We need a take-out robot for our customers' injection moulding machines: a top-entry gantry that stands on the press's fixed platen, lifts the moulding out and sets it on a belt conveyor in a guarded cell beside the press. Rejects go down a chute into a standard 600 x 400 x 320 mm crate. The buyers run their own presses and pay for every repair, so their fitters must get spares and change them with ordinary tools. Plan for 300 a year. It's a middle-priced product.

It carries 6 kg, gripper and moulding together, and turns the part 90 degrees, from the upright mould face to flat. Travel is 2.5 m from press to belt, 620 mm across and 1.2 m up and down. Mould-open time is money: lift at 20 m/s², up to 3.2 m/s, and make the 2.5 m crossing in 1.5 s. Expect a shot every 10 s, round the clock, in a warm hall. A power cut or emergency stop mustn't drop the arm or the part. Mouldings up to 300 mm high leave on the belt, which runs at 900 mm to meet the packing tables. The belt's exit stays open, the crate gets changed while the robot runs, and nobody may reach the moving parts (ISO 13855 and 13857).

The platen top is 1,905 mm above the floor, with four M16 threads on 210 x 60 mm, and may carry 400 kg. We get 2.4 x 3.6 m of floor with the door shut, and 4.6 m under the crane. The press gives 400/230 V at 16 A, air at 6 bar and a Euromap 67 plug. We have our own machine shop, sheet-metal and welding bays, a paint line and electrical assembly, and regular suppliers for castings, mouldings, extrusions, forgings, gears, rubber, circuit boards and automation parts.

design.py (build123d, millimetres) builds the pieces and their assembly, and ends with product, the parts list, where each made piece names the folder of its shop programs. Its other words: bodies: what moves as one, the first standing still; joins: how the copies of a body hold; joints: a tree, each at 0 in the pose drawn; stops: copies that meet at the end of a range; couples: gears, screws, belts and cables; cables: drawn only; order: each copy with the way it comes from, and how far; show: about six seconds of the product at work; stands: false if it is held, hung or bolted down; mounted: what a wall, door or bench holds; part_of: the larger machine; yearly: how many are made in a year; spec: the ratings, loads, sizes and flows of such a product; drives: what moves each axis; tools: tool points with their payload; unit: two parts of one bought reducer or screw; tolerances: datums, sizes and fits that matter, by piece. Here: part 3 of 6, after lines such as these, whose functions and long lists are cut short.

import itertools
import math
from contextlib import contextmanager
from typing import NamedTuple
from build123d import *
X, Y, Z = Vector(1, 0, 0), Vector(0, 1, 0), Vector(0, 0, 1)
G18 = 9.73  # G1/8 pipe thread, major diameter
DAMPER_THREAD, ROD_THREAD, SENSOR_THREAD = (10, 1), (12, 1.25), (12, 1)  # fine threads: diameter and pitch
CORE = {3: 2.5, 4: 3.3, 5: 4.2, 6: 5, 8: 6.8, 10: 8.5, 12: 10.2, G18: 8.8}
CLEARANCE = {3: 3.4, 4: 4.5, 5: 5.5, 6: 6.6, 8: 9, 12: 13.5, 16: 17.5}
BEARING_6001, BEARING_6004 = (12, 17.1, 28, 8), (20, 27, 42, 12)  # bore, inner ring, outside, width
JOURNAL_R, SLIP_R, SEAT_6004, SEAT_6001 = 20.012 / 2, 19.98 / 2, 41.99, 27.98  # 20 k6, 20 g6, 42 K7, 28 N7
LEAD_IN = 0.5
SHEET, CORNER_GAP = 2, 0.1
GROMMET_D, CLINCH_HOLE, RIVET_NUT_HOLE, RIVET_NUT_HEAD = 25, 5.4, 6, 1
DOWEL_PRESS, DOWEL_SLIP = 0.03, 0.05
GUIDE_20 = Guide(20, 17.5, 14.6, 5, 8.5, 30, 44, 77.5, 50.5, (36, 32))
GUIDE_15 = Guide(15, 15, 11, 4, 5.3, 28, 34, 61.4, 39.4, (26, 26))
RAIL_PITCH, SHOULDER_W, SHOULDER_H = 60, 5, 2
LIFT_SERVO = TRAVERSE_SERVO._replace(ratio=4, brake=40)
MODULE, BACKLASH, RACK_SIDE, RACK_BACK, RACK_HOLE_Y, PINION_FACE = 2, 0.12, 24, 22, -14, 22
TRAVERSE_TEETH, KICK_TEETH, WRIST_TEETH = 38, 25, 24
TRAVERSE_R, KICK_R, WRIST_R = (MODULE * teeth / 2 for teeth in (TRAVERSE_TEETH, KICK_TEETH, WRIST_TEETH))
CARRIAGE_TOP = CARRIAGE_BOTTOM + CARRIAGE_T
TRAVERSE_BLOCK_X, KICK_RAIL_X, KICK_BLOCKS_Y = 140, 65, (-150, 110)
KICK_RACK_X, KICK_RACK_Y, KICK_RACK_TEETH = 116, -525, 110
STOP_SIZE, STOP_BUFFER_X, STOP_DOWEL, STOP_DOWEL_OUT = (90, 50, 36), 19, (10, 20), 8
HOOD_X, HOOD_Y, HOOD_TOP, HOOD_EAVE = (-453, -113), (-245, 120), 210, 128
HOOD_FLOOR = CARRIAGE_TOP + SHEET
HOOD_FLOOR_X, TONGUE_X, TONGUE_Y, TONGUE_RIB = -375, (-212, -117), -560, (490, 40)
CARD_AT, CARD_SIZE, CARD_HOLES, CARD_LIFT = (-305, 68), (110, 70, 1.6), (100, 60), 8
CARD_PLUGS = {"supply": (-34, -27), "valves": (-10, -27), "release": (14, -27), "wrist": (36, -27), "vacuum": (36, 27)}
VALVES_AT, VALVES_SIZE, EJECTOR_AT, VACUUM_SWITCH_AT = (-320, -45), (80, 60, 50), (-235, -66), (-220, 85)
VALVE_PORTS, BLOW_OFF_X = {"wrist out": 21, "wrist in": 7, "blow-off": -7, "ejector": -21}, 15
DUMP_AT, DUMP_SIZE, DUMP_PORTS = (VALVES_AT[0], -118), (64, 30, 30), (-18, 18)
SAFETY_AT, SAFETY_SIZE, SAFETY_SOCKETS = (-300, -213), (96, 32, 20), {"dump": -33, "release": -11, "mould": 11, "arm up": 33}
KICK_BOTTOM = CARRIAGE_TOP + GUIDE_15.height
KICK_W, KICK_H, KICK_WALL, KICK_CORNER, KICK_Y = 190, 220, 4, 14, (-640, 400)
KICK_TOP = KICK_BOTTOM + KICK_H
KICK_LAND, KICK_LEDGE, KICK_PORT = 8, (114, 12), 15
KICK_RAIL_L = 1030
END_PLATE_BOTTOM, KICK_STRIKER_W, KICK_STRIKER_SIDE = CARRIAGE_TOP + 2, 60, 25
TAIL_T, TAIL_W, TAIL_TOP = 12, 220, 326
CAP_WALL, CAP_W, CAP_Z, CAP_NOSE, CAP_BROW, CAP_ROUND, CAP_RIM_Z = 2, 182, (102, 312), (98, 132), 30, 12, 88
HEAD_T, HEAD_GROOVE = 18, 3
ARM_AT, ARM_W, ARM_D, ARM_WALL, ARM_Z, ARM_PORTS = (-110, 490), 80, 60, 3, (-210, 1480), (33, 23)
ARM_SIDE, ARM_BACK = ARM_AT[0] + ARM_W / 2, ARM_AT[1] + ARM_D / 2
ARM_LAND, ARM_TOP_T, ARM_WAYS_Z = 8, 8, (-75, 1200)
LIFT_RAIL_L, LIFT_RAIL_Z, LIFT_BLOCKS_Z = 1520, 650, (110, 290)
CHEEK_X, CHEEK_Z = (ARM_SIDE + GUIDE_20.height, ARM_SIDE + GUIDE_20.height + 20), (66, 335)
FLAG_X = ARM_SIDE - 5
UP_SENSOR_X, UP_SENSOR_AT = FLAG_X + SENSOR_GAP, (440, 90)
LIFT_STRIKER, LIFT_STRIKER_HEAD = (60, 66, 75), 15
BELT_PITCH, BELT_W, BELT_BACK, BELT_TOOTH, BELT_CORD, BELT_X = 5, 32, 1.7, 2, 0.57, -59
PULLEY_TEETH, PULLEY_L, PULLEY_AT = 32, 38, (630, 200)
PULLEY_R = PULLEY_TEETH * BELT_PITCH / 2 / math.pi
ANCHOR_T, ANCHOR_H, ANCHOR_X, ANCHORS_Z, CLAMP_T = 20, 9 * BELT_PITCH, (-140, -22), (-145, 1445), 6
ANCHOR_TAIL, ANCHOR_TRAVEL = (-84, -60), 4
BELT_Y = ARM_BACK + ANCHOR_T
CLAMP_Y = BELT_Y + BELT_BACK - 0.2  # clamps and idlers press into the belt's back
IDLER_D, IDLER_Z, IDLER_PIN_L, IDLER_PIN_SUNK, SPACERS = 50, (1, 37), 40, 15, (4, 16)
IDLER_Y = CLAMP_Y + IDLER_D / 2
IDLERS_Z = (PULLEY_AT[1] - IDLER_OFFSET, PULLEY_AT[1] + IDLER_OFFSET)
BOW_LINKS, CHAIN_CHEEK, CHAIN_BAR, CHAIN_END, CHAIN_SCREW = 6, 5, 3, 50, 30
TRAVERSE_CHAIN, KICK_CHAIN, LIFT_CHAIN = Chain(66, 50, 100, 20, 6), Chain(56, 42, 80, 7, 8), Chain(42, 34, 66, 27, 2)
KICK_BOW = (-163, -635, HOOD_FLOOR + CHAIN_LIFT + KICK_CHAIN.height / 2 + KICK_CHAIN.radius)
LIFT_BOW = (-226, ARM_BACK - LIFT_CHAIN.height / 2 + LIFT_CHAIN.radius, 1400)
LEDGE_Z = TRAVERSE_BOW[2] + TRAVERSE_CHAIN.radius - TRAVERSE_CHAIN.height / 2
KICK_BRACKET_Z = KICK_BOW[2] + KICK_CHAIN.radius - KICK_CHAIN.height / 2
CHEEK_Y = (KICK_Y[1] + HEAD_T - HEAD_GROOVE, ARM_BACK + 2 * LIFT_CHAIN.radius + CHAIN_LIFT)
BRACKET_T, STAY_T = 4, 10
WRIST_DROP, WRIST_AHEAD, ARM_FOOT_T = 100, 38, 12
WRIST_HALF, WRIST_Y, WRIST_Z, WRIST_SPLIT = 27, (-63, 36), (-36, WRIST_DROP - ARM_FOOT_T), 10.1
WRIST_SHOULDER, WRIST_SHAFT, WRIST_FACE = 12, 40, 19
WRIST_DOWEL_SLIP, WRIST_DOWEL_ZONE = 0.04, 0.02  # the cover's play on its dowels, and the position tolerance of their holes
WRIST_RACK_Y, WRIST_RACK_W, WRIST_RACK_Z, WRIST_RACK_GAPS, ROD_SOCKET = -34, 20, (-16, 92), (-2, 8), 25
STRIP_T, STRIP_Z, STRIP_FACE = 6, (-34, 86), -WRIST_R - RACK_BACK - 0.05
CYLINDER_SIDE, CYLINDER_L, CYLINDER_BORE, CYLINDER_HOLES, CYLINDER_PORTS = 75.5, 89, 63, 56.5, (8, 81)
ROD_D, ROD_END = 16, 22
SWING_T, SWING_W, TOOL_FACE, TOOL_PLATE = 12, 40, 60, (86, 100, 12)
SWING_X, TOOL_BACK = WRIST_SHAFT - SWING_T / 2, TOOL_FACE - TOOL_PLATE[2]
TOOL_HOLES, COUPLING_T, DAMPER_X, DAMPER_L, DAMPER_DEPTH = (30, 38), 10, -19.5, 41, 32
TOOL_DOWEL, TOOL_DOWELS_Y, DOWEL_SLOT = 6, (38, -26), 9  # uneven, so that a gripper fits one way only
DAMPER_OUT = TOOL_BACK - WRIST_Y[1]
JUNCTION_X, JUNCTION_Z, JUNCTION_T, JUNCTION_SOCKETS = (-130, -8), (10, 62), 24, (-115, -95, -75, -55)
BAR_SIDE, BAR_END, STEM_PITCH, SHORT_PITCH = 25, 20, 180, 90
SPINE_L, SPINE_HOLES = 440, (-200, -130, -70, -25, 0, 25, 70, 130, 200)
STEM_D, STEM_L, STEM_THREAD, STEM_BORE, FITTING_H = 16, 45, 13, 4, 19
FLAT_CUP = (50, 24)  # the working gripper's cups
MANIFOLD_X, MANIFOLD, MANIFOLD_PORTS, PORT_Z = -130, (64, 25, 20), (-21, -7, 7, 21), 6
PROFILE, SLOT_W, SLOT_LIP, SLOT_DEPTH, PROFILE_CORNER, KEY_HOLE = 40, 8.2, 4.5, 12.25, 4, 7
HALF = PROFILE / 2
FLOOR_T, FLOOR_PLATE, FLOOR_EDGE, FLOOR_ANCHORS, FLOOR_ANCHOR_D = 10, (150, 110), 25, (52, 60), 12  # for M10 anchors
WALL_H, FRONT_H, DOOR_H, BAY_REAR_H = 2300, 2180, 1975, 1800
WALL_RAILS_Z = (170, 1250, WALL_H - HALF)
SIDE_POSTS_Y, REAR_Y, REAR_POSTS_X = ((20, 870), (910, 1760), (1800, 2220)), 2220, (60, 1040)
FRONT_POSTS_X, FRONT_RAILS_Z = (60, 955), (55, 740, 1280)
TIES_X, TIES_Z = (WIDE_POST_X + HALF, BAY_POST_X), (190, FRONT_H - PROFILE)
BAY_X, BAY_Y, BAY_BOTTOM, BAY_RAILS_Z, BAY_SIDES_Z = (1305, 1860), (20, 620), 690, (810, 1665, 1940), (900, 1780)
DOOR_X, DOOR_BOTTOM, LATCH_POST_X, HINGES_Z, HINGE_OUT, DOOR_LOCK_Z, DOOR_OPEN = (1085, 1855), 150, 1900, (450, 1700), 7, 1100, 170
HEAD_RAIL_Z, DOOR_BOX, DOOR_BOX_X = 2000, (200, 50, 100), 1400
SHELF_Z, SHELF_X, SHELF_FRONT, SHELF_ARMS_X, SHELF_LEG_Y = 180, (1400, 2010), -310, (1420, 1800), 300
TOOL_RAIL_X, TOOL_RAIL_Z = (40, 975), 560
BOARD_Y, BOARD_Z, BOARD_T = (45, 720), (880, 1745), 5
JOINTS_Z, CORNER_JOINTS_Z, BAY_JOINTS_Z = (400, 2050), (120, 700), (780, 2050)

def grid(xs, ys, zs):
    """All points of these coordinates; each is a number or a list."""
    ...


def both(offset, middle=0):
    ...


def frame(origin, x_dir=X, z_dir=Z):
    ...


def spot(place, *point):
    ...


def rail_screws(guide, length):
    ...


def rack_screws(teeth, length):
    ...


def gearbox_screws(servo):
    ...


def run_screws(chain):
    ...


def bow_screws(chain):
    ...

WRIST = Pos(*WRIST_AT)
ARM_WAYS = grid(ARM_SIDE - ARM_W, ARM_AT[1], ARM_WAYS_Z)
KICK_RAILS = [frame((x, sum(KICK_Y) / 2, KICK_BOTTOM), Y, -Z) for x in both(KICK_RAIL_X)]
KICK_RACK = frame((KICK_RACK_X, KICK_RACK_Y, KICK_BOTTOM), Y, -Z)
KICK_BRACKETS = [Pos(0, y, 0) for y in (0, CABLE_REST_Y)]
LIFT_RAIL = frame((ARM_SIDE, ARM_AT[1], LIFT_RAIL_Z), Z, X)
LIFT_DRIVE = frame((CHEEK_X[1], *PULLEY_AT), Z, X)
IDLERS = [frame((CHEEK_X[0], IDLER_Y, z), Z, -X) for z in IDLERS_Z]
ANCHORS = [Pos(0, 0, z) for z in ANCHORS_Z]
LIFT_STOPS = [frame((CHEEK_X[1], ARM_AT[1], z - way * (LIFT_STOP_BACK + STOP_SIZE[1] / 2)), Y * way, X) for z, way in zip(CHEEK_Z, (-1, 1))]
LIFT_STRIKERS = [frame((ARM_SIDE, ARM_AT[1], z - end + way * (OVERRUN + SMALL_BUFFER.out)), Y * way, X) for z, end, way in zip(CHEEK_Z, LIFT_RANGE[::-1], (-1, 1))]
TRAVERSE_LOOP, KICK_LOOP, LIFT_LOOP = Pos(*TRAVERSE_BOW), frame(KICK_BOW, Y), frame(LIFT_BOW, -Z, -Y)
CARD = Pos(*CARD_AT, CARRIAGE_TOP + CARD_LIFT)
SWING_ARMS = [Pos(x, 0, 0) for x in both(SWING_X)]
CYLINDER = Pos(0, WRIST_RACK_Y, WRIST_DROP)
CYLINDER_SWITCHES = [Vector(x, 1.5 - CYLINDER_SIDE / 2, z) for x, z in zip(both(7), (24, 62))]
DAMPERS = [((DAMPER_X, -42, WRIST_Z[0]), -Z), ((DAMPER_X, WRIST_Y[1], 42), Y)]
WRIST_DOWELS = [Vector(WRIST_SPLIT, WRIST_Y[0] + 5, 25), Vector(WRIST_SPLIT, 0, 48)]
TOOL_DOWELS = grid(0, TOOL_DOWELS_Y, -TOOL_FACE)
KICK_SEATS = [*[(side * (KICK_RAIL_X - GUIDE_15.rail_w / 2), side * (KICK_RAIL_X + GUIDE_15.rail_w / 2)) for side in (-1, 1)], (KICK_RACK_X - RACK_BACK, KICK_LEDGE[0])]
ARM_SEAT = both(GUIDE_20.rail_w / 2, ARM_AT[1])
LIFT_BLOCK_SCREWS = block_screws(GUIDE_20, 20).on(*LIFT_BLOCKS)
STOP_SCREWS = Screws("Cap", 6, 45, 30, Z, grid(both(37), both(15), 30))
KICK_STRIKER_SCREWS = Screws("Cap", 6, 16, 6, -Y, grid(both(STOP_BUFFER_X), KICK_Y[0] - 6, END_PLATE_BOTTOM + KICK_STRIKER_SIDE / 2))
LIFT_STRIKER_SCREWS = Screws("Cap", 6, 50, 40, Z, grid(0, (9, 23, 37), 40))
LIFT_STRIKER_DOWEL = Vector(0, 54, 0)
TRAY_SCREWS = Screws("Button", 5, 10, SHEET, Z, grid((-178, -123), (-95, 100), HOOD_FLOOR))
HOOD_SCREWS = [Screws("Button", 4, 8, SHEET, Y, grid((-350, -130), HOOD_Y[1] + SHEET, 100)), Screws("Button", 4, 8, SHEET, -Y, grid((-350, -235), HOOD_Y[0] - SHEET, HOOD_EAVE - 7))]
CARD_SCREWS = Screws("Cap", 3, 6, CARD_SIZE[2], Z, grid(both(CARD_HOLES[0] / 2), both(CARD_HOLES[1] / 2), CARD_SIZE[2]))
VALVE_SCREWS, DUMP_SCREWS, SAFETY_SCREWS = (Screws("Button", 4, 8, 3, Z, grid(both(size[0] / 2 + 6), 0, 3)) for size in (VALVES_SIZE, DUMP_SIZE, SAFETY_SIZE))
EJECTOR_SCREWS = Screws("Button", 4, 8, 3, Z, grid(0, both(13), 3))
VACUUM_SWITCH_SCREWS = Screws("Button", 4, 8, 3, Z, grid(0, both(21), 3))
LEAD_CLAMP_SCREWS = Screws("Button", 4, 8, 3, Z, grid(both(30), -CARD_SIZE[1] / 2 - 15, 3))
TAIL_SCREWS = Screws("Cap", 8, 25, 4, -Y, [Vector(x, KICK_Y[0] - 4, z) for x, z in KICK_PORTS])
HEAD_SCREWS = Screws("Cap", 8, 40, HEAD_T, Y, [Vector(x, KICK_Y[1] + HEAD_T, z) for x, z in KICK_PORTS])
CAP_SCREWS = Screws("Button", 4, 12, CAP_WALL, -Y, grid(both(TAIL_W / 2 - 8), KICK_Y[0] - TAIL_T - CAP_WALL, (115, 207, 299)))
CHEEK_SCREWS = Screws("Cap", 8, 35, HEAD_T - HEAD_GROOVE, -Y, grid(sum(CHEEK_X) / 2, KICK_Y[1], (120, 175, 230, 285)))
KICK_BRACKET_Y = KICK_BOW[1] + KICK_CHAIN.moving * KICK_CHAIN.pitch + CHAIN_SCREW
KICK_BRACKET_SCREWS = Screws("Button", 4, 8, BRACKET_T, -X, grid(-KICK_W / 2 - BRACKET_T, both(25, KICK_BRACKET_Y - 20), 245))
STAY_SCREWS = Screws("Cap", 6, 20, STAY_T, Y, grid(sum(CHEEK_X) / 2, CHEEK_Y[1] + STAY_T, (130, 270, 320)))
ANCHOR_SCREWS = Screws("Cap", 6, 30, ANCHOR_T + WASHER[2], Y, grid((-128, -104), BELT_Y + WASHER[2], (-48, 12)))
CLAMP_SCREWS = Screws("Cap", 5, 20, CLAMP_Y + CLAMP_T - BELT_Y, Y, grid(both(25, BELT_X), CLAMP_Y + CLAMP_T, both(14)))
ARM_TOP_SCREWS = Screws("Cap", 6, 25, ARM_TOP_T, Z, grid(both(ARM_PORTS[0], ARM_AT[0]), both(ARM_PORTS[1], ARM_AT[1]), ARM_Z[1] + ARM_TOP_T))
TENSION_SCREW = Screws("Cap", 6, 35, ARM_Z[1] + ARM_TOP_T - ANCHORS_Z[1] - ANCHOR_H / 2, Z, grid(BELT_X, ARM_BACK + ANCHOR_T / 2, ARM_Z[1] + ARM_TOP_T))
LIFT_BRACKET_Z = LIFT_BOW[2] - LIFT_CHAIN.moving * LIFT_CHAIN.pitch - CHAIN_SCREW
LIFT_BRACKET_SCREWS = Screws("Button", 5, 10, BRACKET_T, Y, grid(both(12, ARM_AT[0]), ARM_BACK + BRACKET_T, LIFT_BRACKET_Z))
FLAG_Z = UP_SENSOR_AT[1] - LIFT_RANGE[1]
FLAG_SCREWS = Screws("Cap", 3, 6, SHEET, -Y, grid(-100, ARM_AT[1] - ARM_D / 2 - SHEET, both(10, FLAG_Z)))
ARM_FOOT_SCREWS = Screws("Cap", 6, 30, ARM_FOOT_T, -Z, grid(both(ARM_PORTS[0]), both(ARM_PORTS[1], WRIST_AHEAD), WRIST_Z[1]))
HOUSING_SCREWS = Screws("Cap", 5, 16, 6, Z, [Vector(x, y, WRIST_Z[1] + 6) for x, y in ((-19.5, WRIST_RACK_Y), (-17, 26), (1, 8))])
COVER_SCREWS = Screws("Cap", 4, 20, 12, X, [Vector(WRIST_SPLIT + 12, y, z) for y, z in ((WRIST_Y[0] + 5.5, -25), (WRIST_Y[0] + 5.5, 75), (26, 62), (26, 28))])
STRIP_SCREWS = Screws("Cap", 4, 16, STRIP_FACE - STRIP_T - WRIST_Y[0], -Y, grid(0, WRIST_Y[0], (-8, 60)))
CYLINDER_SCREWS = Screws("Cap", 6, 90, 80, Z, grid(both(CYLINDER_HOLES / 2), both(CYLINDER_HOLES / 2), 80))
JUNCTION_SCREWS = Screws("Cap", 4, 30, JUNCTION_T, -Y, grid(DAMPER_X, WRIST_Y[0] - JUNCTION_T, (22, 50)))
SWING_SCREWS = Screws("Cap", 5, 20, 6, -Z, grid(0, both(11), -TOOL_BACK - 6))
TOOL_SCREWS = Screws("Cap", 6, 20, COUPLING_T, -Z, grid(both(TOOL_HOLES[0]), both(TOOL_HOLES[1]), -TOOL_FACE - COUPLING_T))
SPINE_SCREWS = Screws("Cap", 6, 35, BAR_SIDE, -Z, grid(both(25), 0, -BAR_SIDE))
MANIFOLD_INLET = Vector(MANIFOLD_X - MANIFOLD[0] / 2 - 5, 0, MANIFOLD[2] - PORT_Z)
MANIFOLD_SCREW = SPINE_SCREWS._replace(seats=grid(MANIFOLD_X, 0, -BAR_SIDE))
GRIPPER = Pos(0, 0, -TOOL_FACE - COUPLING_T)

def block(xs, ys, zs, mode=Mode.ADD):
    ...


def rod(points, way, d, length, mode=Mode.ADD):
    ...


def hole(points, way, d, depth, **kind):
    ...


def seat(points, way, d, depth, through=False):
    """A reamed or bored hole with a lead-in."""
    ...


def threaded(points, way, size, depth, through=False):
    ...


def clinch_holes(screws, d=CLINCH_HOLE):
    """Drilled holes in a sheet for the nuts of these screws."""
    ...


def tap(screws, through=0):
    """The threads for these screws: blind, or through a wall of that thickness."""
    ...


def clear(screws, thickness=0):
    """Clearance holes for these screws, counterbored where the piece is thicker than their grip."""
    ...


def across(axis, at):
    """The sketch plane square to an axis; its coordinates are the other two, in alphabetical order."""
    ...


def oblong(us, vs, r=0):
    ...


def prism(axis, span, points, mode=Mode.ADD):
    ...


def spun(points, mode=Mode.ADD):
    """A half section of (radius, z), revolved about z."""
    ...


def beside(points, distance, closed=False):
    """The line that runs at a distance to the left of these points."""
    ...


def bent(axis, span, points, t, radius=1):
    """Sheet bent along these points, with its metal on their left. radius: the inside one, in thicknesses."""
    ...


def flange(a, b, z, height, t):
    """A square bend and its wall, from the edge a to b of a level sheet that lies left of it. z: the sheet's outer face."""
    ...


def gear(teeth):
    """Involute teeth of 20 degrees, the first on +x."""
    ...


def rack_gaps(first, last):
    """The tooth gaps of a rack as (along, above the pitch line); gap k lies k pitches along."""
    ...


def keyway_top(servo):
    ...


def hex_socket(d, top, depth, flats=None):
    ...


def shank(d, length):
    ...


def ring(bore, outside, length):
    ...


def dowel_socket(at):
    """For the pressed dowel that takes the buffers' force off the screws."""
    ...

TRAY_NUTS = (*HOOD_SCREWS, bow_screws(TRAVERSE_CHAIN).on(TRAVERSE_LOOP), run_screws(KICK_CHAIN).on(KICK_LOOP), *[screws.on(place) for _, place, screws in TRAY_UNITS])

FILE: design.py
def make_hood_tray():
    """The hood's floor, with a flanged tongue for the kick chain and a ramp up to the traverse chain."""
    front, rear, rib_end = HOOD_Y[0] + 2 * SHEET, HOOD_Y[1] - 2 * SHEET, TONGUE_Y + TONGUE_RIB[0]
    with BuildPart() as tray:
        prism("z", (CARRIAGE_TOP, HOOD_FLOOR), [(HOOD_FLOOR_X, front), (TONGUE_X[0] - 4, front), (TONGUE_X[0] - 4, front + 4), (TONGUE_X[0], front + 4), (TONGUE_X[0], TONGUE_Y, 6),
                                                (TONGUE_X[1], TONGUE_Y), (TONGUE_X[1], rear), (HOOD_FLOOR_X, rear)])
        bent("y", (front + 4, rear - 4), [(HOOD_X[0] - 50, LEDGE_Z - SHEET), (HOOD_X[0] + 8, LEDGE_Z - SHEET), (HOOD_FLOOR_X - 8, CARRIAGE_TOP), (HOOD_FLOOR_X + 10, CARRIAGE_TOP)], SHEET)
        flange((HOOD_FLOOR_X, front), (TONGUE_X[0] - 4, front), CARRIAGE_TOP, HOOD_EAVE - CARRIAGE_TOP, SHEET)
        flange((TONGUE_X[1], rear), (HOOD_FLOOR_X, rear), CARRIAGE_TOP, 50, SHEET)
        flange((TONGUE_X[1], TONGUE_Y), (TONGUE_X[1], rib_end), CARRIAGE_TOP, TONGUE_RIB[1], SHEET)
        block(both(SHEET, TONGUE_X[1]), (rib_end, rib_end + 4), (CARRIAGE_TOP, HOOD_FLOOR), Mode.SUBTRACT)  # bend relief
        hole(TRAY_SCREWS.seats, -Z, CLEARANCE[TRAY_SCREWS.d], SHEET, through=True, sized=True)
        for screws in TRAY_NUTS:
            clinch_holes(screws)
        hole([(p.X, p.Y, HOOD_FLOOR) for p in CARD_SCREWS.on(CARD).seats], -Z, 4.2, SHEET, through=True, sized=True)  # for M3 clinch standoffs
    return tray.part


def make_hood():
    front, rear = HOOD_Y[0] - SHEET, HOOD_Y[1] + SHEET
    with BuildPart() as hood:
        bent("x", HOOD_X, [(rear, CARRIAGE_TOP + 22), (rear, HOOD_TOP), (front + 40, HOOD_TOP), (front, HOOD_EAVE + 8), (front, HOOD_EAVE - 13)], SHEET)
        block((HOOD_X[0], HOOD_X[0] - 6), (front + 48, rear - 8), (HOOD_TOP - SHEET, HOOD_TOP))
        flange((HOOD_X[0] - 6, rear - 8), (HOOD_X[0] - 6, front + 48), HOOD_TOP, -36, SHEET)
        for screws in HOOD_SCREWS:
            clear(screws)
    return hood.part


def make_control_card():
    with BuildPart() as card:
        prism("z", (0, CARD_SIZE[2]), oblong(both(CARD_SIZE[0] / 2), both(CARD_SIZE[1] / 2)))
        rod(CARD_SCREWS.seats, -Z, 3.2, CARD_SIZE[2], Mode.SUBTRACT)
    return card.part


def make_lead_clamp():
    """Grips the leads over the control card's front row of plugs"""
    edge, row = -CARD_SIZE[1] / 2, CARD_PLUGS["supply"][1]
    with BuildPart() as clamp:
        prism("x", both(43), [(edge - 23, 0), (edge - 2, 0), (edge - 2, 25), (row + 7, 25), (row + 7, 30), (edge - 7, 30), (edge - 7, 3), (edge - 23, 3)])
        for plug, d in zip(CARD_PLUGS.values(), (8, 5, 4, 5)):
            rod([(*plug, 25)], Z, d, 5, Mode.SUBTRACT)
            block(both(0.35 * d, plug[0]), (row, row + 7), (25, 30), Mode.SUBTRACT)
        clear(LEAD_CLAMP_SCREWS)
    return clamp.part


def make_valve_block():
    """A manifold with a 3/2 valve for vacuum (open without current), a 2/2 valve for blow-off (shut without it) and, in a pressure zone of its own, the wrist's closed-centre 5/3 valve"""
    length, width, height = VALVES_SIZE
    with BuildPart() as valves:
        block(both(length / 2 + 12), both(10), (0, 3))
        block(both(length / 2), both(width / 2), (0, 24))
        for y in (-19, 0, 19):
            block(both(length / 2 - 4), both(8.5, y), (24, height))
        rod(grid(length / 2, list(VALVE_PORTS.values()), 15), X, 11, 1.5)  # push-in ports
        rod(grid(-length / 2, -19, 15), -X, 13, 1.5)
        rod(grid(DUMP_PORTS, -width / 2, 15), -Y, 11, 1.5)  # to the dump valve, and back into the wrist's zone
        rod(grid(-length / 2, 19, 15), -X, 12, 14)  # exhaust silencer
        clear(VALVE_SCREWS)
    return valves.part


def make_dump_valve():
    """Feeds the wrist's valve while the safety relay holds its coil, and vents it otherwise"""
    length, width, height = DUMP_SIZE
    with BuildPart() as valve:
        block(both(length / 2 + 12), both(10), (0, DUMP_SCREWS.grip))
        prism("z", (0, height), oblong(both(length / 2), both(width / 2), 2))
        rod(grid(DUMP_PORTS, width / 2, 15), Y, 11, 1.5)
        rod(grid(0, -width / 2, 15), -Y, 12, 14)  # exhaust silencer
        clear(DUMP_SCREWS)
    return valve.part


def make_safety_box():
    """Splits the safety relay's cable on the carriage"""
    length, width, height = SAFETY_SIZE
    with BuildPart() as box:
        block(both(length / 2 + 12), both(10), (0, SAFETY_SCREWS.grip))
        prism("z", (0, height), oblong(both(length / 2), both(width / 2), 4))
        rod(grid(list(SAFETY_SOCKETS.values()), 0, height), Z, 12, 10)
        clear(SAFETY_SCREWS)
    return box.part


def make_ejector():
    with BuildPart() as ejector:
        block(both(22), both(7), (0, 22))
        block(both(6), both(18), (0, 3))
        rod([(-26, 0, 15)], X, 12, 52)
        rod(grid((0, BLOW_OFF_X), 0, 22), Z, 12, 10)  # ports for the vacuum switch and for blow-off
        clear(EJECTOR_SCREWS)
    return ejector.part


def make_vacuum_switch():
    with BuildPart() as switch:
        prism("z", (0, 32), oblong(both(15), both(15), 2))
        block(both(6), both(26), (0, 3))
        clear(VACUUM_SWITCH_SCREWS)
    return switch.part


# ================================================================ kick beam and head
def seat_land(span, level, rise):
    """The land that an extrusion carries for a seat and its shoulder, as (across, height)."""
    low, high = sorted((span[0] + math.copysign(SHOULDER_W, span[0] - span[1]), span[1]))
    return [(low, level), (low, level + rise), (high, level + rise), (high, level)]


def kick_section():
    """The outline and the two cells of the kick beam's extrusion, as (x, z)."""
    half, inner, boss = KICK_W / 2, KICK_W / 2 - KICK_WALL, KICK_PORT + 8
    middle = KICK_BOTTOM + KICK_H / 2
    lands = [p for span in KICK_SEATS for p in seat_land(span, KICK_BOTTOM, -SHOULDER_H)]
    outline = [(-half, KICK_BOTTOM, 2), *lands[:-1], (KICK_LEDGE[0], KICK_BOTTOM + KICK_LEDGE[1], 2), (half, KICK_BOTTOM + KICK_LEDGE[1], 2),
               (half, KICK_TOP, KICK_CORNER), (-half, KICK_TOP, KICK_CORNER)]
    lower = [(inner, middle - KICK_WALL / 2, 4), (inner, KICK_BOTTOM + boss, 3), (half - boss, KICK_BOTTOM + boss, 7), (half - boss, KICK_BOTTOM + KICK_LAND, 2),
             (KICK_RAIL_X - 9, KICK_BOTTOM + KICK_LAND, 2), (KICK_RAIL_X - 15, KICK_BOTTOM + KICK_WALL, 2)]
    upper = [(inner, middle + KICK_WALL / 2, 4), (inner, KICK_TOP - boss, 3), (half - boss, KICK_TOP - boss, 7), (half - boss, KICK_TOP - KICK_WALL, 3)]
    return outline, [cell + [(-x, z, r) for x, z, r in cell[::-1]] for cell in (lower, upper)]


def make_kick_beam():
    outline, cells = kick_section()
    with BuildPart() as beam:
        prism("y", KICK_Y, outline)
        for cell in cells:
            prism("y", KICK_Y, cell, Mode.SUBTRACT)
        for span in KICK_SEATS:
            block(span, KICK_Y, (KICK_BOTTOM - SHOULDER_H, KICK_BOTTOM), Mode.SUBTRACT)
        rod(TAIL_SCREWS.mouths, Y, CORE[8], KICK_Y[1] - KICK_Y[0], Mode.SUBTRACT)
        tap(TAIL_SCREWS)
        tap(HEAD_SCREWS)
        tap(rail_screws(GUIDE_15, KICK_RAIL_L).on(*KICK_RAILS), KICK_LAND)
        tap(rack_screws(KICK_RACK_TEETH, 30).on(KICK_RACK), KICK_LEDGE[1])
        tap(KICK_BRACKET_SCREWS.on(*KICK_BRACKETS), KICK_WALL)
    return beam.part


def make_tail_plate():
    with BuildPart() as plate:
        prism("y", (KICK_Y[0] - TAIL_T, KICK_Y[0]), oblong(both(TAIL_W / 2), (END_PLATE_BOTTOM, TAIL_TOP), 4))
        prism("y", (KICK_Y[0] - TAIL_T, KICK_Y[0]), oblong(both(64), both(80, KICK_BOTTOM + KICK_H / 2), 16), Mode.SUBTRACT)
        clear(TAIL_SCREWS, TAIL_T)
        tap(CAP_SCREWS, TAIL_T)
        clear(KICK_STRIKER_SCREWS, TAIL_T)
    return plate.part


def make_kick_striker():
    """Hangs under the kick beam's tail and meets the front pair of buffers; the head plate meets the rear pair."""
    with BuildPart() as striker:
        block(both(KICK_STRIKER_W / 2), (KICK_Y[0], KICK_Y[0] + KICK_STRIKER_SIDE), (END_PLATE_BOTTOM, END_PLATE_BOTTOM + KICK_STRIKER_SIDE))
        tap(KICK_STRIKER_SCREWS)
    return striker.part


def cap_body(grown):
    """The cap's inside, grown by a wall: a leaning face over a short chin, with drafted sides. Its rim lies on z = 0, and y is the height."""
    (bottom, top), (nose, chin) = CAP_Z, CAP_NOSE
    side = beside([(top + 4, -40), (top - 3, CAP_BROW), (chin, nose), (bottom + 7, nose - 22), (bottom - 4, -40)], -grown)
    plan = beside([(CAP_W / 2 + 3, -40), (CAP_W / 2 - 9, 120), (9 - CAP_W / 2, 120), (-CAP_W / 2 - 3, -40)], -grown)
    with BuildPart() as body:
        prism("x", both(TAIL_W), side)
        prism("y", (0, 2 * top), plan, Mode.INTERSECT)
        fillet([e for e in body.edges() if e.bounding_box().max.Z > 0], CAP_ROUND + grown)
        split(bisect_by=Plane.XY)
    return body.part


RED_CAP = frame((0, KICK_Y[0] - TAIL_T, 0), X, -Y)


def make_red_cap():
    with BuildPart() as cap:
        block(both(TAIL_W / 2), (CAP_RIM_Z, TAIL_TOP), (0, CAP_WALL))
        add(cap_body(CAP_WALL))
        add(cap_body(0), mode=Mode.SUBTRACT)
        clear(CAP_SCREWS.within(RED_CAP))
    return cap.part


def make_kick_chain_bracket():
    side = -KICK_W / 2
    with BuildPart() as bracket:
        bent("y", (KICK_BRACKET_Y - 60, KICK_BRACKET_Y + 20), [(side, HOOD_TOP + 15), (side, KICK_BRACKET_Z), (KICK_BOW[0] - KICK_CHAIN.width / 2, KICK_BRACKET_Z)], BRACKET_T)
        clear(KICK_BRACKET_SCREWS)
        tap(bow_screws(KICK_CHAIN).on(KICK_LOOP), BRACKET_T)
    return bracket.part


def make_cable_clamp():
    """Holds the kick chain's cables on the second bracket"""
    screws = bow_screws(KICK_CHAIN)
    x, floor, half = screws.seats[0].X, screws.mouths[0].Z, KICK_CHAIN.width / 2
    with BuildPart() as clamp:
        block((x - 22, x + 8), both(half), (floor, floor + CHAIN_BAR))
        prism("x", (x - 22, x - 10), oblong(both(half), (floor + CHAIN_BAR, KICK_CHAIN.radius + 12)))
        prism("x", (x - 22, x - 10), oblong(both(half - 8), both(4.5, KICK_CHAIN.radius), 4), Mode.SUBTRACT)
        clear(screws)
    return clamp.part


CHEEK_GROOVE = oblong((CHEEK_X[0] - 0.05, CHEEK_X[1] + 0.05), (END_PLATE_BOTTOM - 12, KICK_TOP + 12), 9)


def make_head_plate():
    face = KICK_Y[1] + HEAD_T
    with BuildPart() as plate:
        prism("y", (KICK_Y[1], face), oblong(both(KICK_W / 2), (END_PLATE_BOTTOM, KICK_TOP), KICK_CORNER))
        prism("y", (CHEEK_Y[0], face), CHEEK_GROOVE, Mode.SUBTRACT)
        prism("y", (KICK_Y[1] + 5, face), oblong((0, 64), (112, 290), 12), Mode.SUBTRACT)
        clear(HEAD_SCREWS)
        clear(CHEEK_SCREWS)
    return plate.part


def make_lift_cheek():
    """Carries the arm's blocks, its buffers, the idlers and the lift drive."""
    thickness = CHEEK_X[1] - CHEEK_X[0]
    with BuildPart() as cheek:
        prism("x", CHEEK_X, oblong(CHEEK_Y, CHEEK_Z, 4))
        seat([LIFT_DRIVE.position], -X, LIFT_SERVO.pilot, thickness, through=True)
        clear(LIFT_BLOCK_SCREWS, thickness)
        clear(gearbox_screws(LIFT_SERVO).on(LIFT_DRIVE), thickness)
        seat([idler.position for idler in IDLERS], X, BEARING_6001[0], thickness, through=True)  # 12 H7: the pins' shanks carry the belt's pull here, not their threads
        threaded([(CHEEK_X[1], *UP_SENSOR_AT)], -X, SENSOR_THREAD, thickness, through=True)
        tap(STOP_SCREWS.on(*LIFT_STOPS), thickness)
        seat([stop.position for stop in LIFT_STOPS], -X, STOP_DOWEL[0] + DOWEL_SLIP, thickness, through=True)
        tap(CHEEK_SCREWS)
        tap(STAY_SCREWS)
    return cheek.part


def make_chain_stay():
    """Guards the pulley and backs the standing run of the lift chain."""
    with BuildPart() as stay:
        prism("y", (CHEEK_Y[1], CHEEK_Y[1] + STAY_T), [(-272, 200, 10), (-110, 110, 10), (CHEEK_X[1], 110, 5), (CHEEK_X[1], 660, 40), (-262, 895, 30), (-262, 960, 10), (-182, 960, 10),
                                                       (-182, 1010, 10), (-315, 1010, 40), (-315, 870, 70), (-85, 645, 20), (-85, 300, 20), (-272, 300, 10)])
        clear(STAY_SCREWS)
        tap(run_screws(LIFT_CHAIN).on(LIFT_LOOP), STAY_T)
    return stay.part


def make_lift_pulley():
    r = PULLEY_R - BELT_CORD - 0.05
    with BuildPart() as pulley:
        with BuildSketch():
            Circle(r)
            with PolarLocations(r - 0.6, PULLEY_TEETH):
                Circle(1.6, mode=Mode.SUBTRACT)
        extrude(amount=PULLEY_L)
        rod(grid(0, 0, (0, PULLEY_L - 2)), Z, 2 * r + 7, 2)
        rod([(0, 0, 0)], Z, LIFT_SERVO.out_d, PULLEY_L, Mode.SUBTRACT)
        block((0, keyway_top(LIFT_SERVO)), both(LIFT_SERVO.key / 2), (0, PULLEY_L), Mode.SUBTRACT)
    return pulley.part


IDLER_BEARINGS_Z = (SPACERS[0], SPACERS[0] + BEARING_6001[3] + SPACERS[1])
IDLER_ENDS = [  # from the tread over each end into its bearing seat; the second bearing stays 0.2 off the shoulder between them
    [(IDLER_D / 2, z + way * LEAD_IN), (IDLER_D / 2 - LEAD_IN, z), (SEAT_6001 / 2 + LEAD_IN, z), (SEAT_6001 / 2, z + way * LEAD_IN), (SEAT_6001 / 2, shoulder), (12, shoulder)]
    for z, way, shoulder in zip(IDLER_Z, (1, -1), (IDLER_BEARINGS_Z[0] + BEARING_6001[3], IDLER_BEARINGS_Z[1] - 0.2))]
SPACER_D = (12.2, 16)


def make_idler():
    with BuildPart() as idler:
        spun(IDLER_ENDS[0][::-1] + IDLER_ENDS[1])
    return idler.part


def make_short_spacer():
    return ring(*SPACER_D, SPACERS[0])


def make_long_spacer():
    return ring(*SPACER_D, SPACERS[1])


def make_shoulder_screw():
    with BuildPart() as screw:
        spun([*shank(10, IDLER_PIN_SUNK + 16), (5, -IDLER_PIN_SUNK), (5.99, -IDLER_PIN_SUNK), (5.99, IDLER_PIN_L), (9, IDLER_PIN_L), (9, IDLER_PIN_L + 9), (0, IDLER_PIN_L + 9)])
        hex_socket(8, IDLER_PIN_L + 9, 5)
    return screw.part


def make_lift_belt():
    first, last = (round((z + way * (ANCHOR_H - BELT_PITCH) / 2) / BELT_PITCH) for z, way in zip(ANCHORS_Z, (-1, 1)))
    teeth = [(BELT_Y - v, k * BELT_PITCH + u) for k in range(first, last + 1) for u, v in ((-1.5, 0), (-0.8, BELT_TOOTH), (0.8, BELT_TOOTH), (1.5, 0))]
    with BuildPart() as belt:
        prism("x", both(BELT_W / 2, BELT_X), [*teeth, (BELT_Y + BELT_BACK, teeth[-1][1]), (BELT_Y + BELT_BACK, teeth[0][1])])
    return belt.part


def make_belt_loop():
    """The belt's way round the idlers and the pulley; its teeth are left off"""
    r = PULLEY_R - BELT_CORD
    with BuildPart() as loop:
        with BuildSketch(Plane.YZ.offset(BELT_X - BELT_W / 2)), Locations((0, PULLEY_AT[1])):
            with Locations((IDLER_Y, 0)):
                Rectangle(PULLEY_AT[0] - IDLER_Y, 2 * (r + BELT_BACK - 0.05), align=(Align.MIN, Align.CENTER))
            with Locations((PULLEY_AT[0], 0)):
                Circle(r + BELT_BACK - 0.05)
                Circle(r, mode=Mode.SUBTRACT)
                Rectangle(200, 2 * r, align=(Align.MAX, Align.CENTER), mode=Mode.SUBTRACT)
        extrude(amount=BELT_W)
        for z, side in zip(IDLERS_Z, (Align.MIN, Align.MAX)):
            with BuildSketch(Plane.YZ.offset(BELT_X - BELT_W / 2)), Locations((IDLER_Y, z)):
                Circle(IDLER_D / 2 + BELT_BACK)
                Circle(IDLER_D / 2 + 0.05, mode=Mode.SUBTRACT)
                Rectangle(IDLER_D / 2 - 0.3, IDLER_D, align=(Align.MAX, side), mode=Mode.INTERSECT)
            extrude(amount=BELT_W)
    return loop.part


# ================================================================ arm
def arm_section():
    """The outline and the cell of the arm's ribbed extrusion, with lands for the rail and the belt anchors."""
    w, d, boss = ARM_W / 2, ARM_D / 2, 13
    front = [(x + u, -d + v) for x in (-20, 20) for u, v in ((-2.5, 0), (-1.5, 1), (1.5, 1), (2.5, 0))]
    left = [(-w + v, y - u) for y in (10, 0, -10) for u, v in ((-2.5, 0), (-1.5, 1), (1.5, 1), (2.5, 0))]
    land = [(x, y - ARM_AT[1]) for y, x in seat_land(ARM_SEAT, w, SHOULDER_H)]
    outline = [(-w, -d, 6), *front, (w, -d, 6), *land, (w, d, 6), (-w, d, 6), *left]
    cell = [(boss - w, ARM_WALL - d, 2), (w - boss, ARM_WALL - d, 2), (w - boss, boss - d, 2), (w - ARM_LAND, boss - d, 2), (w - ARM_LAND, d - boss, 2), (w - boss, d - boss, 2),
            (w - boss, d - ARM_LAND, 2), (boss - w, d - ARM_LAND, 2), (boss - w, d - boss, 2), (ARM_WALL - w, d - boss, 2), (ARM_WALL - w, boss - d, 2), (boss - w, boss - d, 4)]
    return [[(p[0] + ARM_AT[0], p[1] + ARM_AT[1], *p[2:]) for p in points] for points in (outline, cell)]


def make_arm():
    outline, cell = arm_section()
    with BuildPart() as arm:
        prism("z", ARM_Z, outline)
        prism("z", ARM_Z, cell, Mode.SUBTRACT)
        block((ARM_SIDE, ARM_SIDE + SHOULDER_H), ARM_SEAT, ARM_Z, Mode.SUBTRACT)
        rod(ARM_TOP_SCREWS.mouths, -Z, CORE[6], ARM_Z[1] - ARM_Z[0], Mode.SUBTRACT)
        tap(ARM_TOP_SCREWS)
        tap(ARM_FOOT_SCREWS.on(WRIST))
        for screws in (rail_screws(GUIDE_20, LIFT_RAIL_L).on(LIFT_RAIL), ANCHOR_SCREWS.on(*ANCHORS), LIFT_BRACKET_SCREWS, LIFT_STRIKER_SCREWS.on(*LIFT_STRIKERS)):
            tap(screws, ARM_LAND)
        seat([spot(place, LIFT_STRIKER_DOWEL) for place in LIFT_STRIKERS], -X, STOP_DOWEL[0] + DOWEL_SLIP, ARM_LAND, through=True)
        tap(FLAG_SCREWS, ARM_WALL)
        hole(ARM_WAYS, X, GROMMET_D, ARM_WALL, through=True)  # tubes and cable run inside the arm
    return arm.part


STRIKER_FLANKS = [oblong((side * GUIDE_20.rail_w / 2, side * (LIFT_STRIKER[0] / 2 + 8)), (-15, LIFT_STRIKER[1] + 15), 12) for side in (-1, 1)]


def make_lift_striker():
    """Stands on the rail's seat at each end of the rail; its head reaches past the cheek to both buffers"""
    width, length, height = LIFT_STRIKER
    with BuildPart() as striker:
        prism("z", (0, height), oblong(both(width / 2), (0, length), 2))
        for outline in STRIKER_FLANKS:
            prism("z", (0, height - LIFT_STRIKER_HEAD), outline, Mode.SUBTRACT)
        clear(LIFT_STRIKER_SCREWS, height)
        dowel_socket(LIFT_STRIKER_DOWEL)
    return striker.part


def make_arm_top():
    with BuildPart() as plate:
        prism("z", (ARM_Z[1], ARM_Z[1] + ARM_TOP_T), oblong((ARM_SIDE - ARM_W - 5, BELT_X + 12), (ARM_BACK - ARM_D - 5, BELT_Y + 4), 8))
        clear(ARM_TOP_SCREWS)
        clear(TENSION_SCREW)
    return plate.part


def make_belt_anchor():
    """Grooved for nine belt teeth; its slots let the upper one tension the belt"""
    (left, right), (heel, tail), half = ANCHOR_X, ANCHOR_TAIL, ANCHOR_H / 2
    tension = TENSION_SCREW.within(ANCHORS[1])
    with BuildPart() as anchor:
        prism("y", (ARM_BACK, BELT_Y), [(left, tail, 3), (heel, tail, 3), (heel, -half, 10), (right, -half, 3), (right, half, 3), (left, half, 3)])
        with BuildSketch(across("y", BELT_Y)), Locations((BELT_X, 0)), GridLocations(1, BELT_PITCH, 1, 9):
            SlotOverall(BELT_W + 5, 3.2)
        extrude(amount=BELT_TOOTH + 0.2, mode=Mode.SUBTRACT)
        with BuildSketch(across("y", BELT_Y)), Locations(*[(p.X, p.Z) for p in ANCHOR_SCREWS.seats]):
            SlotOverall(ANCHOR_SCREWS.d + 2 * ANCHOR_TRAVEL, 7, rotation=90)
        extrude(amount=ANCHOR_T, mode=Mode.SUBTRACT)
        tap(CLAMP_SCREWS, ANCHOR_T)
        tap(tension._replace(length=tension.length + ANCHOR_TRAVEL))
    return anchor.part


def make_belt_clamp():
    with BuildPart() as clamp:
        prism("y", (CLAMP_Y, CLAMP_Y + CLAMP_T), oblong(both(35, BELT_X), both(ANCHOR_H / 2 - 1), 3))
        clear(CLAMP_SCREWS)
    return clamp.part


def make_lift_chain_bracket():
    with BuildPart() as bracket:
        prism("y", (ARM_BACK, ARM_BACK + BRACKET_T), oblong((LIFT_BOW[0] - LIFT_CHAIN.width / 2, ARM_AT[0] + 24), both(22, LIFT_BRACKET_Z), 5))
        clear(LIFT_BRACKET_SCREWS)
        tap(bow_screws(LIFT_CHAIN).on(LIFT_LOOP), BRACKET_T)
    return bracket.part


def make_arm_flag():
    front = ARM_BACK - ARM_D
    with BuildPart() as flag:
        bent("z", both(20, FLAG_Z), [(FLAG_X, front - 32), (FLAG_X, front), (ARM_AT[0], front)], SHEET)
        clear(FLAG_SCREWS)
    return flag.part


# ================================================================ wrist
def make_arm_foot():
    with BuildPart() as plate:
        prism("z", (WRIST_Z[1], WRIST_DROP), oblong(both(ARM_W / 2), (WRIST_RACK_Y - ARM_W / 2, WRIST_AHEAD + ARM_D / 2), 6))
        prism("z", (WRIST_Z[1], WRIST_DROP), oblong(both(12), both(14, WRIST_RACK_Y), 4.5), Mode.SUBTRACT)
        clear(ARM_FOOT_SCREWS)
        clear(HOUSING_SCREWS, ARM_FOOT_T)
        tap(CYLINDER_SCREWS.on(CYLINDER), ARM_FOOT_T)
    return plate.part


WRIST_OUTLINE = [(WRIST_Y[0], WRIST_Z[0], 3), (WRIST_Y[1], WRIST_Z[0], 34), (WRIST_Y[1], WRIST_Z[1], 3), (WRIST_Y[0], WRIST_Z[1], 3)]
RACK_CHANNEL = oblong((STRIP_FACE - STRIP_T, -19), (WRIST_Z[0] - 12, WRIST_Z[1] + 12), 9)


def wrist_bearing_seat(side, end_play=0):
    """A seat for a 6004 bearing, from the gear pocket outward, and the hole behind its shoulder."""
    seat([(side * WRIST_SPLIT, 0, 0)], X * side, SEAT_6004, WRIST_SHOULDER + BEARING_6004[3] + end_play - WRIST_SPLIT)
    rod([(0, 0, 0)], X * side, 34, WRIST_HALF, Mode.SUBTRACT)

def make_wrist_housing():
    with BuildPart() as housing:
        prism("x", (-WRIST_HALF, WRIST_SPLIT), WRIST_OUTLINE)
        prism("x", both(WRIST_SPLIT), RACK_CHANNEL, Mode.SUBTRACT)
        hole([(WRIST_SPLIT, 0, 0)], -X, 2 * (WRIST_R + MODULE) + 4, 2 * WRIST_SPLIT, through=False)
        wrist_bearing_seat(-1)
        for screws in (COVER_SCREWS, HOUSING_SCREWS, JUNCTION_SCREWS):
            tap(screws)
        clear(STRIP_SCREWS)
        seat(WRIST_DOWELS, -X, 4 - DOWEL_PRESS, 10)
        for at, way in DAMPERS:
            threaded([at], -way, DAMPER_THREAD, DAMPER_DEPTH)
    return housing.part


def make_wrist_cover():
    with BuildPart() as cover:
        prism("x", (WRIST_SPLIT, WRIST_HALF), WRIST_OUTLINE)
        wrist_bearing_seat(1, end_play=0.15)
        clear(COVER_SCREWS, WRIST_HALF - WRIST_SPLIT)
        seat(WRIST_DOWELS, X, 4 + WRIST_DOWEL_SLIP, WRIST_HALF - WRIST_SPLIT, through=True)
    return cover.part


WRIST_PINION_HALF = [(WRIST_R + MODULE, WRIST_FACE / 2), (12.5, WRIST_FACE / 2), (12.5, WRIST_SHOULDER), (JOURNAL_R, WRIST_SHOULDER), (JOURNAL_R, WRIST_HALF - 2),
                     (SLIP_R, WRIST_HALF - 1), (SLIP_R, WRIST_SHAFT - LEAD_IN), (SLIP_R - LEAD_IN, WRIST_SHAFT), (0, WRIST_SHAFT)]
WRIST_PINION_BLANK = [(r, -z) for r, z in WRIST_PINION_HALF[::-1]] + WRIST_PINION_HALF


def make_wrist_pinion():
    with BuildPart() as part:
        spun(WRIST_PINION_BLANK)
        extrude(gear(WRIST_TEETH), amount=WRIST_SHAFT, both=True, mode=Mode.INTERSECT)
        hole(grid(10, 0, both(SWING_X)), -X, 5, 20, through=True)
    return part.part


def make_wrist_rack():
    back, tips = -WRIST_R - RACK_BACK, MODULE - WRIST_R
    with BuildPart() as rack:
        prism("x", both(WRIST_RACK_W / 2), [(back, WRIST_RACK_Z[0]), (tips, WRIST_RACK_Z[0]), *[(v - WRIST_R, u) for u, v in rack_gaps(*WRIST_RACK_GAPS)], (tips, WRIST_RACK_Z[1]), (back, WRIST_RACK_Z[1])])
        threaded([(0, WRIST_RACK_Y, WRIST_RACK_Z[1])], -Z, ROD_THREAD, ROD_SOCKET)
    return rack.part


def make_slide_strip():
    """The bearing for the rack's ground back"""
    with BuildPart() as strip:
        block(both(WRIST_RACK_W / 2), (STRIP_FACE - STRIP_T, STRIP_FACE), STRIP_Z)
        tap(STRIP_SCREWS, STRIP_T)
    return strip.part


def make_cylinder_body():
    """ISO 21287, bore 63: four holes 56.5 apart, G1/8 ports and an M12 x 1.25 rod end."""
    with BuildPart() as body:
        prism("z", (0, CYLINDER_L), oblong(both(CYLINDER_SIDE / 2), both(CYLINDER_SIDE / 2), 7))
        rod([(0, 0, 16)], Z, CYLINDER_BORE, 54, Mode.SUBTRACT)
        rod([(0, 0, 0)], Z, ROD_D + 0.1, 16, Mode.SUBTRACT)
        rod(grid(-CYLINDER_SIDE / 2, 0, CYLINDER_PORTS), X, G18, 8, Mode.SUBTRACT)
        rod([(p.X, p.Y, 0) for p in CYLINDER_SWITCHES], Z, 4, CYLINDER_L, Mode.SUBTRACT)
        for p in CYLINDER_SWITCHES:  # the reed switches in their grooves
            block(both(3, p.X), both(5, p.Y - 2), both(11, p.Z))
        clear(CYLINDER_SCREWS, CYLINDER_L)
    return body.part


def make_cylinder_rod():
    shoulder = WRIST_RACK_Z[1] - WRIST_DROP
    with BuildPart() as piston:
        spun([*shank(ROD_THREAD[0], ROD_END - shoulder), (ROD_THREAD[0] / 2, shoulder), (ROD_D / 2, shoulder), (ROD_D / 2, 55),
              (CYLINDER_BORE / 2 - 0.05, 55), (CYLINDER_BORE / 2 - 0.05, 69), (0, 69)])
    return piston.part


def make_flow_valve():
    with BuildPart() as valve:
        spun([*shank(G18, 6), (G18 / 2, 0), (7, 0), (7, 18), (4, 18), (4, 26), (0, 26)])
        rod([(0, 0, 11)], X, 11, 20)
    return valve.part


def make_stop_damper():
    """Screwed in or out, it sets the wrist's end angle."""
    r = DAMPER_THREAD[0] / 2
    with BuildPart() as damper:
        spun([*shank(2 * r, DAMPER_L - DAMPER_OUT), (r, DAMPER_OUT - 4), (r - 0.6, DAMPER_OUT - 4), (r - 0.6, DAMPER_OUT), (0, DAMPER_OUT)])
    return damper.part


def make_swing_arm():
    with BuildPart() as arm:
        prism("x", both(SWING_T / 2), [(-SWING_W / 2, -TOOL_BACK, 1), (SWING_W / 2, -TOOL_BACK, 1), (SWING_W / 2, SWING_W / 2, 15), (-SWING_W / 2, SWING_W / 2, 15)])
        seat([(SWING_T / 2, 0, 0)], -X, BEARING_6004[0], SWING_T, through=True)
        hole([(0, SWING_W / 2, 0)], -Y, 5, SWING_W, through=True)
        tap(SWING_SCREWS)
    return arm.part


def make_tool_plate():
    """The tool face: four M6 on 60 x 76, and two 6 m6 dowels at uneven distances from its middle."""
    with BuildPart() as plate:
        prism("z", (-TOOL_FACE, -TOOL_BACK), oblong(both(TOOL_PLATE[0] / 2), both(TOOL_PLATE[1] / 2), 6))
        clear(SWING_SCREWS.on(*SWING_ARMS), TOOL_PLATE[2])
        tap(TOOL_SCREWS, TOOL_PLATE[2])
        seat(TOOL_DOWELS, Z, TOOL_DOWEL - DOWEL_PRESS, TOOL_PLATE[2], through=True)
        hole([(p.X, 0, -TOOL_FACE) for p in SPINE_SCREWS.seats], Z, 8, 2, flat=True)  # room for the tips of the spine's screws
    return plate.part


def make_junction_box():
    with BuildPart() as box:
        prism("y", (WRIST_Y[0] - JUNCTION_T, WRIST_Y[0]), oblong(JUNCTION_X, JUNCTION_Z, 6))
        rod(grid(JUNCTION_SOCKETS, WRIST_Y[0] - JUNCTION_T / 2, JUNCTION_Z[1]), Z, 12, 10)
        clear(JUNCTION_SCREWS)
    return box.part


# ================================================================ grippers (origin: the middle of the spine's back; the cups look to -z)
def make_coupling_plate():
    with BuildPart() as plate:
        prism("z", (0, COUPLING_T), oblong(both(TOOL_PLATE[0] / 2), both(TOOL_PLATE[1] / 2), 6))
        clear(TOOL_SCREWS.within(GRIPPER))
        tap(SPINE_SCREWS, COUPLING_T)
        seat([(0, TOOL_DOWELS_Y[0], COUPLING_T)], -Z, TOOL_DOWEL + DOWEL_SLIP, COUPLING_T, through=True)
        with BuildSketch(), Locations((0, TOOL_DOWELS_Y[1])):  # the second dowel only clocks it
            SlotOverall(DOWEL_SLOT, TOOL_DOWEL + DOWEL_SLIP, rotation=90)
        extrude(amount=COUPLING_T, mode=Mode.SUBTRACT)
    return plate.part


def bar_section():
    """A square with a solid web and a clamp groove in each side."""
    h = BAR_SIDE / 2
    side = [(h, -h, 1.5), (h, -3), (h - 4.5, -3, 1), (h - 4.5, 3, 1), (h, 3), (h, h, 1.5)]
    return [(way * p[0], way * p[1] - h, *p[2:]) for way in (1, -1) for p in side]


def make_gripper_spine():
    with BuildPart() as spine:
        prism("x", both(SPINE_L / 2), bar_section())
        hole(grid(SPINE_HOLES, 0, 0), -Z, CLEARANCE[6], BAR_SIDE, through=True)
    return spine.part


def gripper_bar(pitch):
    with BuildPart() as bar:
        prism("y", both(pitch / 2 + BAR_END), bar_section())
        threaded([(0, 0, 0)], -Z, 6, 13)
        threaded(grid(0, both(pitch / 2), -BAR_SIDE), Z, G18, BAR_SIDE, through=True)
    return bar.part


def make_gripper_bar():
    return gripper_bar(STEM_PITCH)


def make_short_bar():
    return gripper_bar(SHORT_PITCH)


STEM_OUTSIDE = [(STEM_D / 2 - LEAD_IN, -STEM_L), (STEM_D / 2, LEAD_IN - STEM_L), (STEM_D / 2, 0), (G18 / 2, 0), (G18 / 2, STEM_THREAD - 1), (G18 / 2 - 1, STEM_THREAD)]
STEM_RELIEF, STEM_PORT, STEM_WELL = (3.9, 3), 10, 42


def make_cup_stem():
    """G1/8 at both ends, with thread sealant: the cup goes in below, and the bar's hole leads on to the tube's fitting."""
    with BuildPart() as stem:
        spun([(0, -STEM_L), *STEM_OUTSIDE, (0, STEM_THREAD)])
        spun(oblong((STEM_RELIEF[0], STEM_D), (0, STEM_RELIEF[1])), Mode.SUBTRACT)
        spun([(0, STEM_WELL - STEM_L), (CORE[G18] / 2, STEM_WELL - STEM_L), (0, STEM_WELL - STEM_L + 1.6)], Mode.SUBTRACT)  # the drill's point
        for d, depth in ((G18, STEM_PORT), (CORE[G18], STEM_WELL), (STEM_BORE, STEM_L + STEM_THREAD)):
            rod([(0, 0, -STEM_L)], Z, d, depth, Mode.SUBTRACT)
    return stem.part


def make_tube_fitting():
    with BuildPart() as fitting:
        with BuildSketch():
            RegularPolygon(6.5, 6, major_radius=False)
        extrude(amount=5)
        spun([*shank(G18, 6), (G18 / 2, 0), (5.9, 0), (5.9, FITTING_H - 2.5), (4, FITTING_H - 2.5), (4, FITTING_H - 1.5), (5.5, FITTING_H - 1.5), (5.5, FITTING_H), (0, FITTING_H)])
        rod([(0, 0, FITTING_H)], -Z, 6, 17, Mode.SUBTRACT)
        rod([(0, 0, -6)], Z, 4.5, FITTING_H, Mode.SUBTRACT)
    return fitting.part


def make_vacuum_manifold():
    length, width, height = MANIFOLD
    with BuildPart() as manifold:
        block(both(length / 2, MANIFOLD_X), both(width / 2), (0, height))
        rod(grid([MANIFOLD_X + x for x in MANIFOLD_PORTS], -width / 2 - 5, PORT_Z), Y, 11, width + 10)
        rod([MANIFOLD_INLET], X, 11, 5)
        rod(MANIFOLD_SCREW.mouths, Z, 6, 13, Mode.SUBTRACT)
    return manifold.part


CUP_NIPPLE = [(1.75, 7.5), (G18 / 2, 7.5), (G18 / 2, 0), (7.5, 0), (7.5, -5)]


def make_suction_cup():
    with BuildPart() as cup:
        spun([*CUP_NIPPLE, (6, -5), (6, -11), (13.8, -17), (9.6, -23.5), (15, -31), (13, -31), (7.6, -23.5), (11, -17), (1.75, -11)])
    return cup.part


def make_flat_cup():
    """Eight pull 800 N at -0.6 bar, and carry 400 N by friction on an upright face"""
    r, height = FLAT_CUP[0] / 2, FLAT_CUP[1]
    with BuildPart() as cup:
        spun([*CUP_NIPPLE, (10, -5), (10, -14), (r, 1 - height), (r, -height), (r - 2, -height), (9, -19), (1.75, -19)])
    return cup.part


# ================================================================ guard cell
def profile_section(wide=False):
    """The slotted profile's outline, its cells and its cores."""
    slot = [(SLOT_W / 2, 0), (SLOT_W / 2, SLOT_LIP), (10, SLOT_LIP), (10, 7.4), (5.15, SLOT_DEPTH)]
    slot += [(-u, v) for u, v in slot[::-1]]
    cores = both(HALF) if wide else (0,)
    w = HALF + cores[-1]
    half = [(w, -HALF, PROFILE_CORNER), *[(w - v, -u) for u, v in slot], (w, HALF, PROFILE_CORNER), *[(x + u, HALF - v) for x in cores[::-1] for u, v in slot]]
    cell = [(7, -17, 1), (7, -11.5), (12.5, -6), (12.5, 6), (7, 11.5), (7, 17, 1)]
    outline, cell = ([*points, *[(-p[0], -p[1], *p[2:]) for p in points]] for points in (half, cell))
    return outline, [cell] * wide, cores


def member(span, tapped=(), x_holes=(), y_holes=(), wide=False):
    """A length of slotted profile along z. tapped: the ends with M8 in the core. The cross holes take a screw, or let a key reach one in a slot."""
    outline, cells, cores = profile_section(wide)
    with BuildPart() as part:
        prism("z", span, outline)
        rod(grid(cores, 0, span[0]), Z, CORE[8], span[1] - span[0], Mode.SUBTRACT)
        for cell in cells:
            prism("z", span, cell, Mode.SUBTRACT)
        if x_holes:
            hole(grid(HALF + cores[-1], 0, x_holes), -X, KEY_HOLE, PROFILE * len(cores), through=True)
        if y_holes:
            hole(grid(cores, HALF, y_holes), -Y, KEY_HOLE, PROFILE, through=True)
        for end in tapped:
            threaded(grid(cores[0], 0, span[end]), -Z if end else Z, 8, 24)
    return part.part


def between(pair):
    """The clear length between two profiles at these centres."""
    return pair[1] - pair[0] - PROFILE


def cross_rail(pair, **holes):
    return member(both(between(pair) / 2), tapped=(0, 1), **holes)


def make_wall_post():
    return member((FLOOR_T, WALL_H), [0], WALL_RAILS_Z)


def make_corner_post():
    return member((FLOOR_T, WALL_H), (0, 1), WALL_RAILS_Z, CORNER_JOINTS_Z)


def make_wall_rail():
    return cross_rail(SIDE_POSTS_Y[0])


def make_short_rail():
    return cross_rail(SIDE_POSTS_Y[2])


def make_rear_rail():
    return cross_rail(REAR_POSTS_X)


def make_front_rail():
    return cross_rail(FRONT_POSTS_X)


def make_upper_upright():
    return member((FRONT_RAILS_Z[2] - HALF, WALL_H), x_holes=FRONT_RAILS_Z[2:])


def make_lower_upright():
    return member((FLOOR_T, FRONT_RAILS_Z[1] + HALF), x_holes=FRONT_RAILS_Z[:2])


def make_front_post():
    return member((FLOOR_T, FRONT_H), [0], FRONT_RAILS_Z)


def make_wide_post():
    return member((FLOOR_T, FRONT_H), [1], TIES_Z, wide=True)


def make_bay_post():
    return member((FLOOR_T, FRONT_H), [0], TIES_Z)


def make_tie_rail():
    return cross_rail(TIES_X)


def make_bay_upright():
    return member((BAY_BOTTOM, FRONT_H), x_holes=BAY_RAILS_Z, y_holes=BAY_SIDES_Z)


def make_bay_rear_post():
    return member((FLOOR_T, BAY_REAR_H), [0], [SHELF_Z], BAY_SIDES_Z)


def make_bay_rail():
    return cross_rail(BAY_X)


def make_bay_side_rail():
    return cross_rail(BAY_Y)


def make_shelf_back():
    return cross_rail(BAY_X, x_holes=[x - sum(BAY_X) / 2 for x in SHELF_ARMS_X])


def make_shelf_arm():
    return cross_rail((SHELF_FRONT, BAY_Y[1]), x_holes=[SHELF_LEG_Y - (SHELF_FRONT + BAY_Y[1]) / 2])


def make_shelf_front():
    return member(SHELF_X, x_holes=SHELF_ARMS_X)


def make_shelf_leg():
    return member((FLOOR_T, SHELF_Z - HALF), (0, 1))


def make_latch_post():
    """Its 80 side lies along the pull on the lock"""
    return member((FLOOR_T, HEAD_RAIL_Z - HALF), (0, 1), wide=True)


def make_head_rail():
    return member((REAR_POSTS_X[1] + HALF, LATCH_POST_X + HALF), y_holes=[LATCH_POST_X])


DOOR_RAILS_Z = (DOOR_BOTTOM + HALF, DOOR_H - HALF)


def make_door_stile():
    return member((DOOR_BOTTOM, DOOR_H), x_holes=DOOR_RAILS_Z)


def make_door_rail():
    return cross_rail(DOOR_X)


def make_tool_rail():
    return member(TOOL_RAIL_X, y_holes=FRONT_POSTS_X, wide=True)


def make_board_rail():
    return member(BOARD_Y)
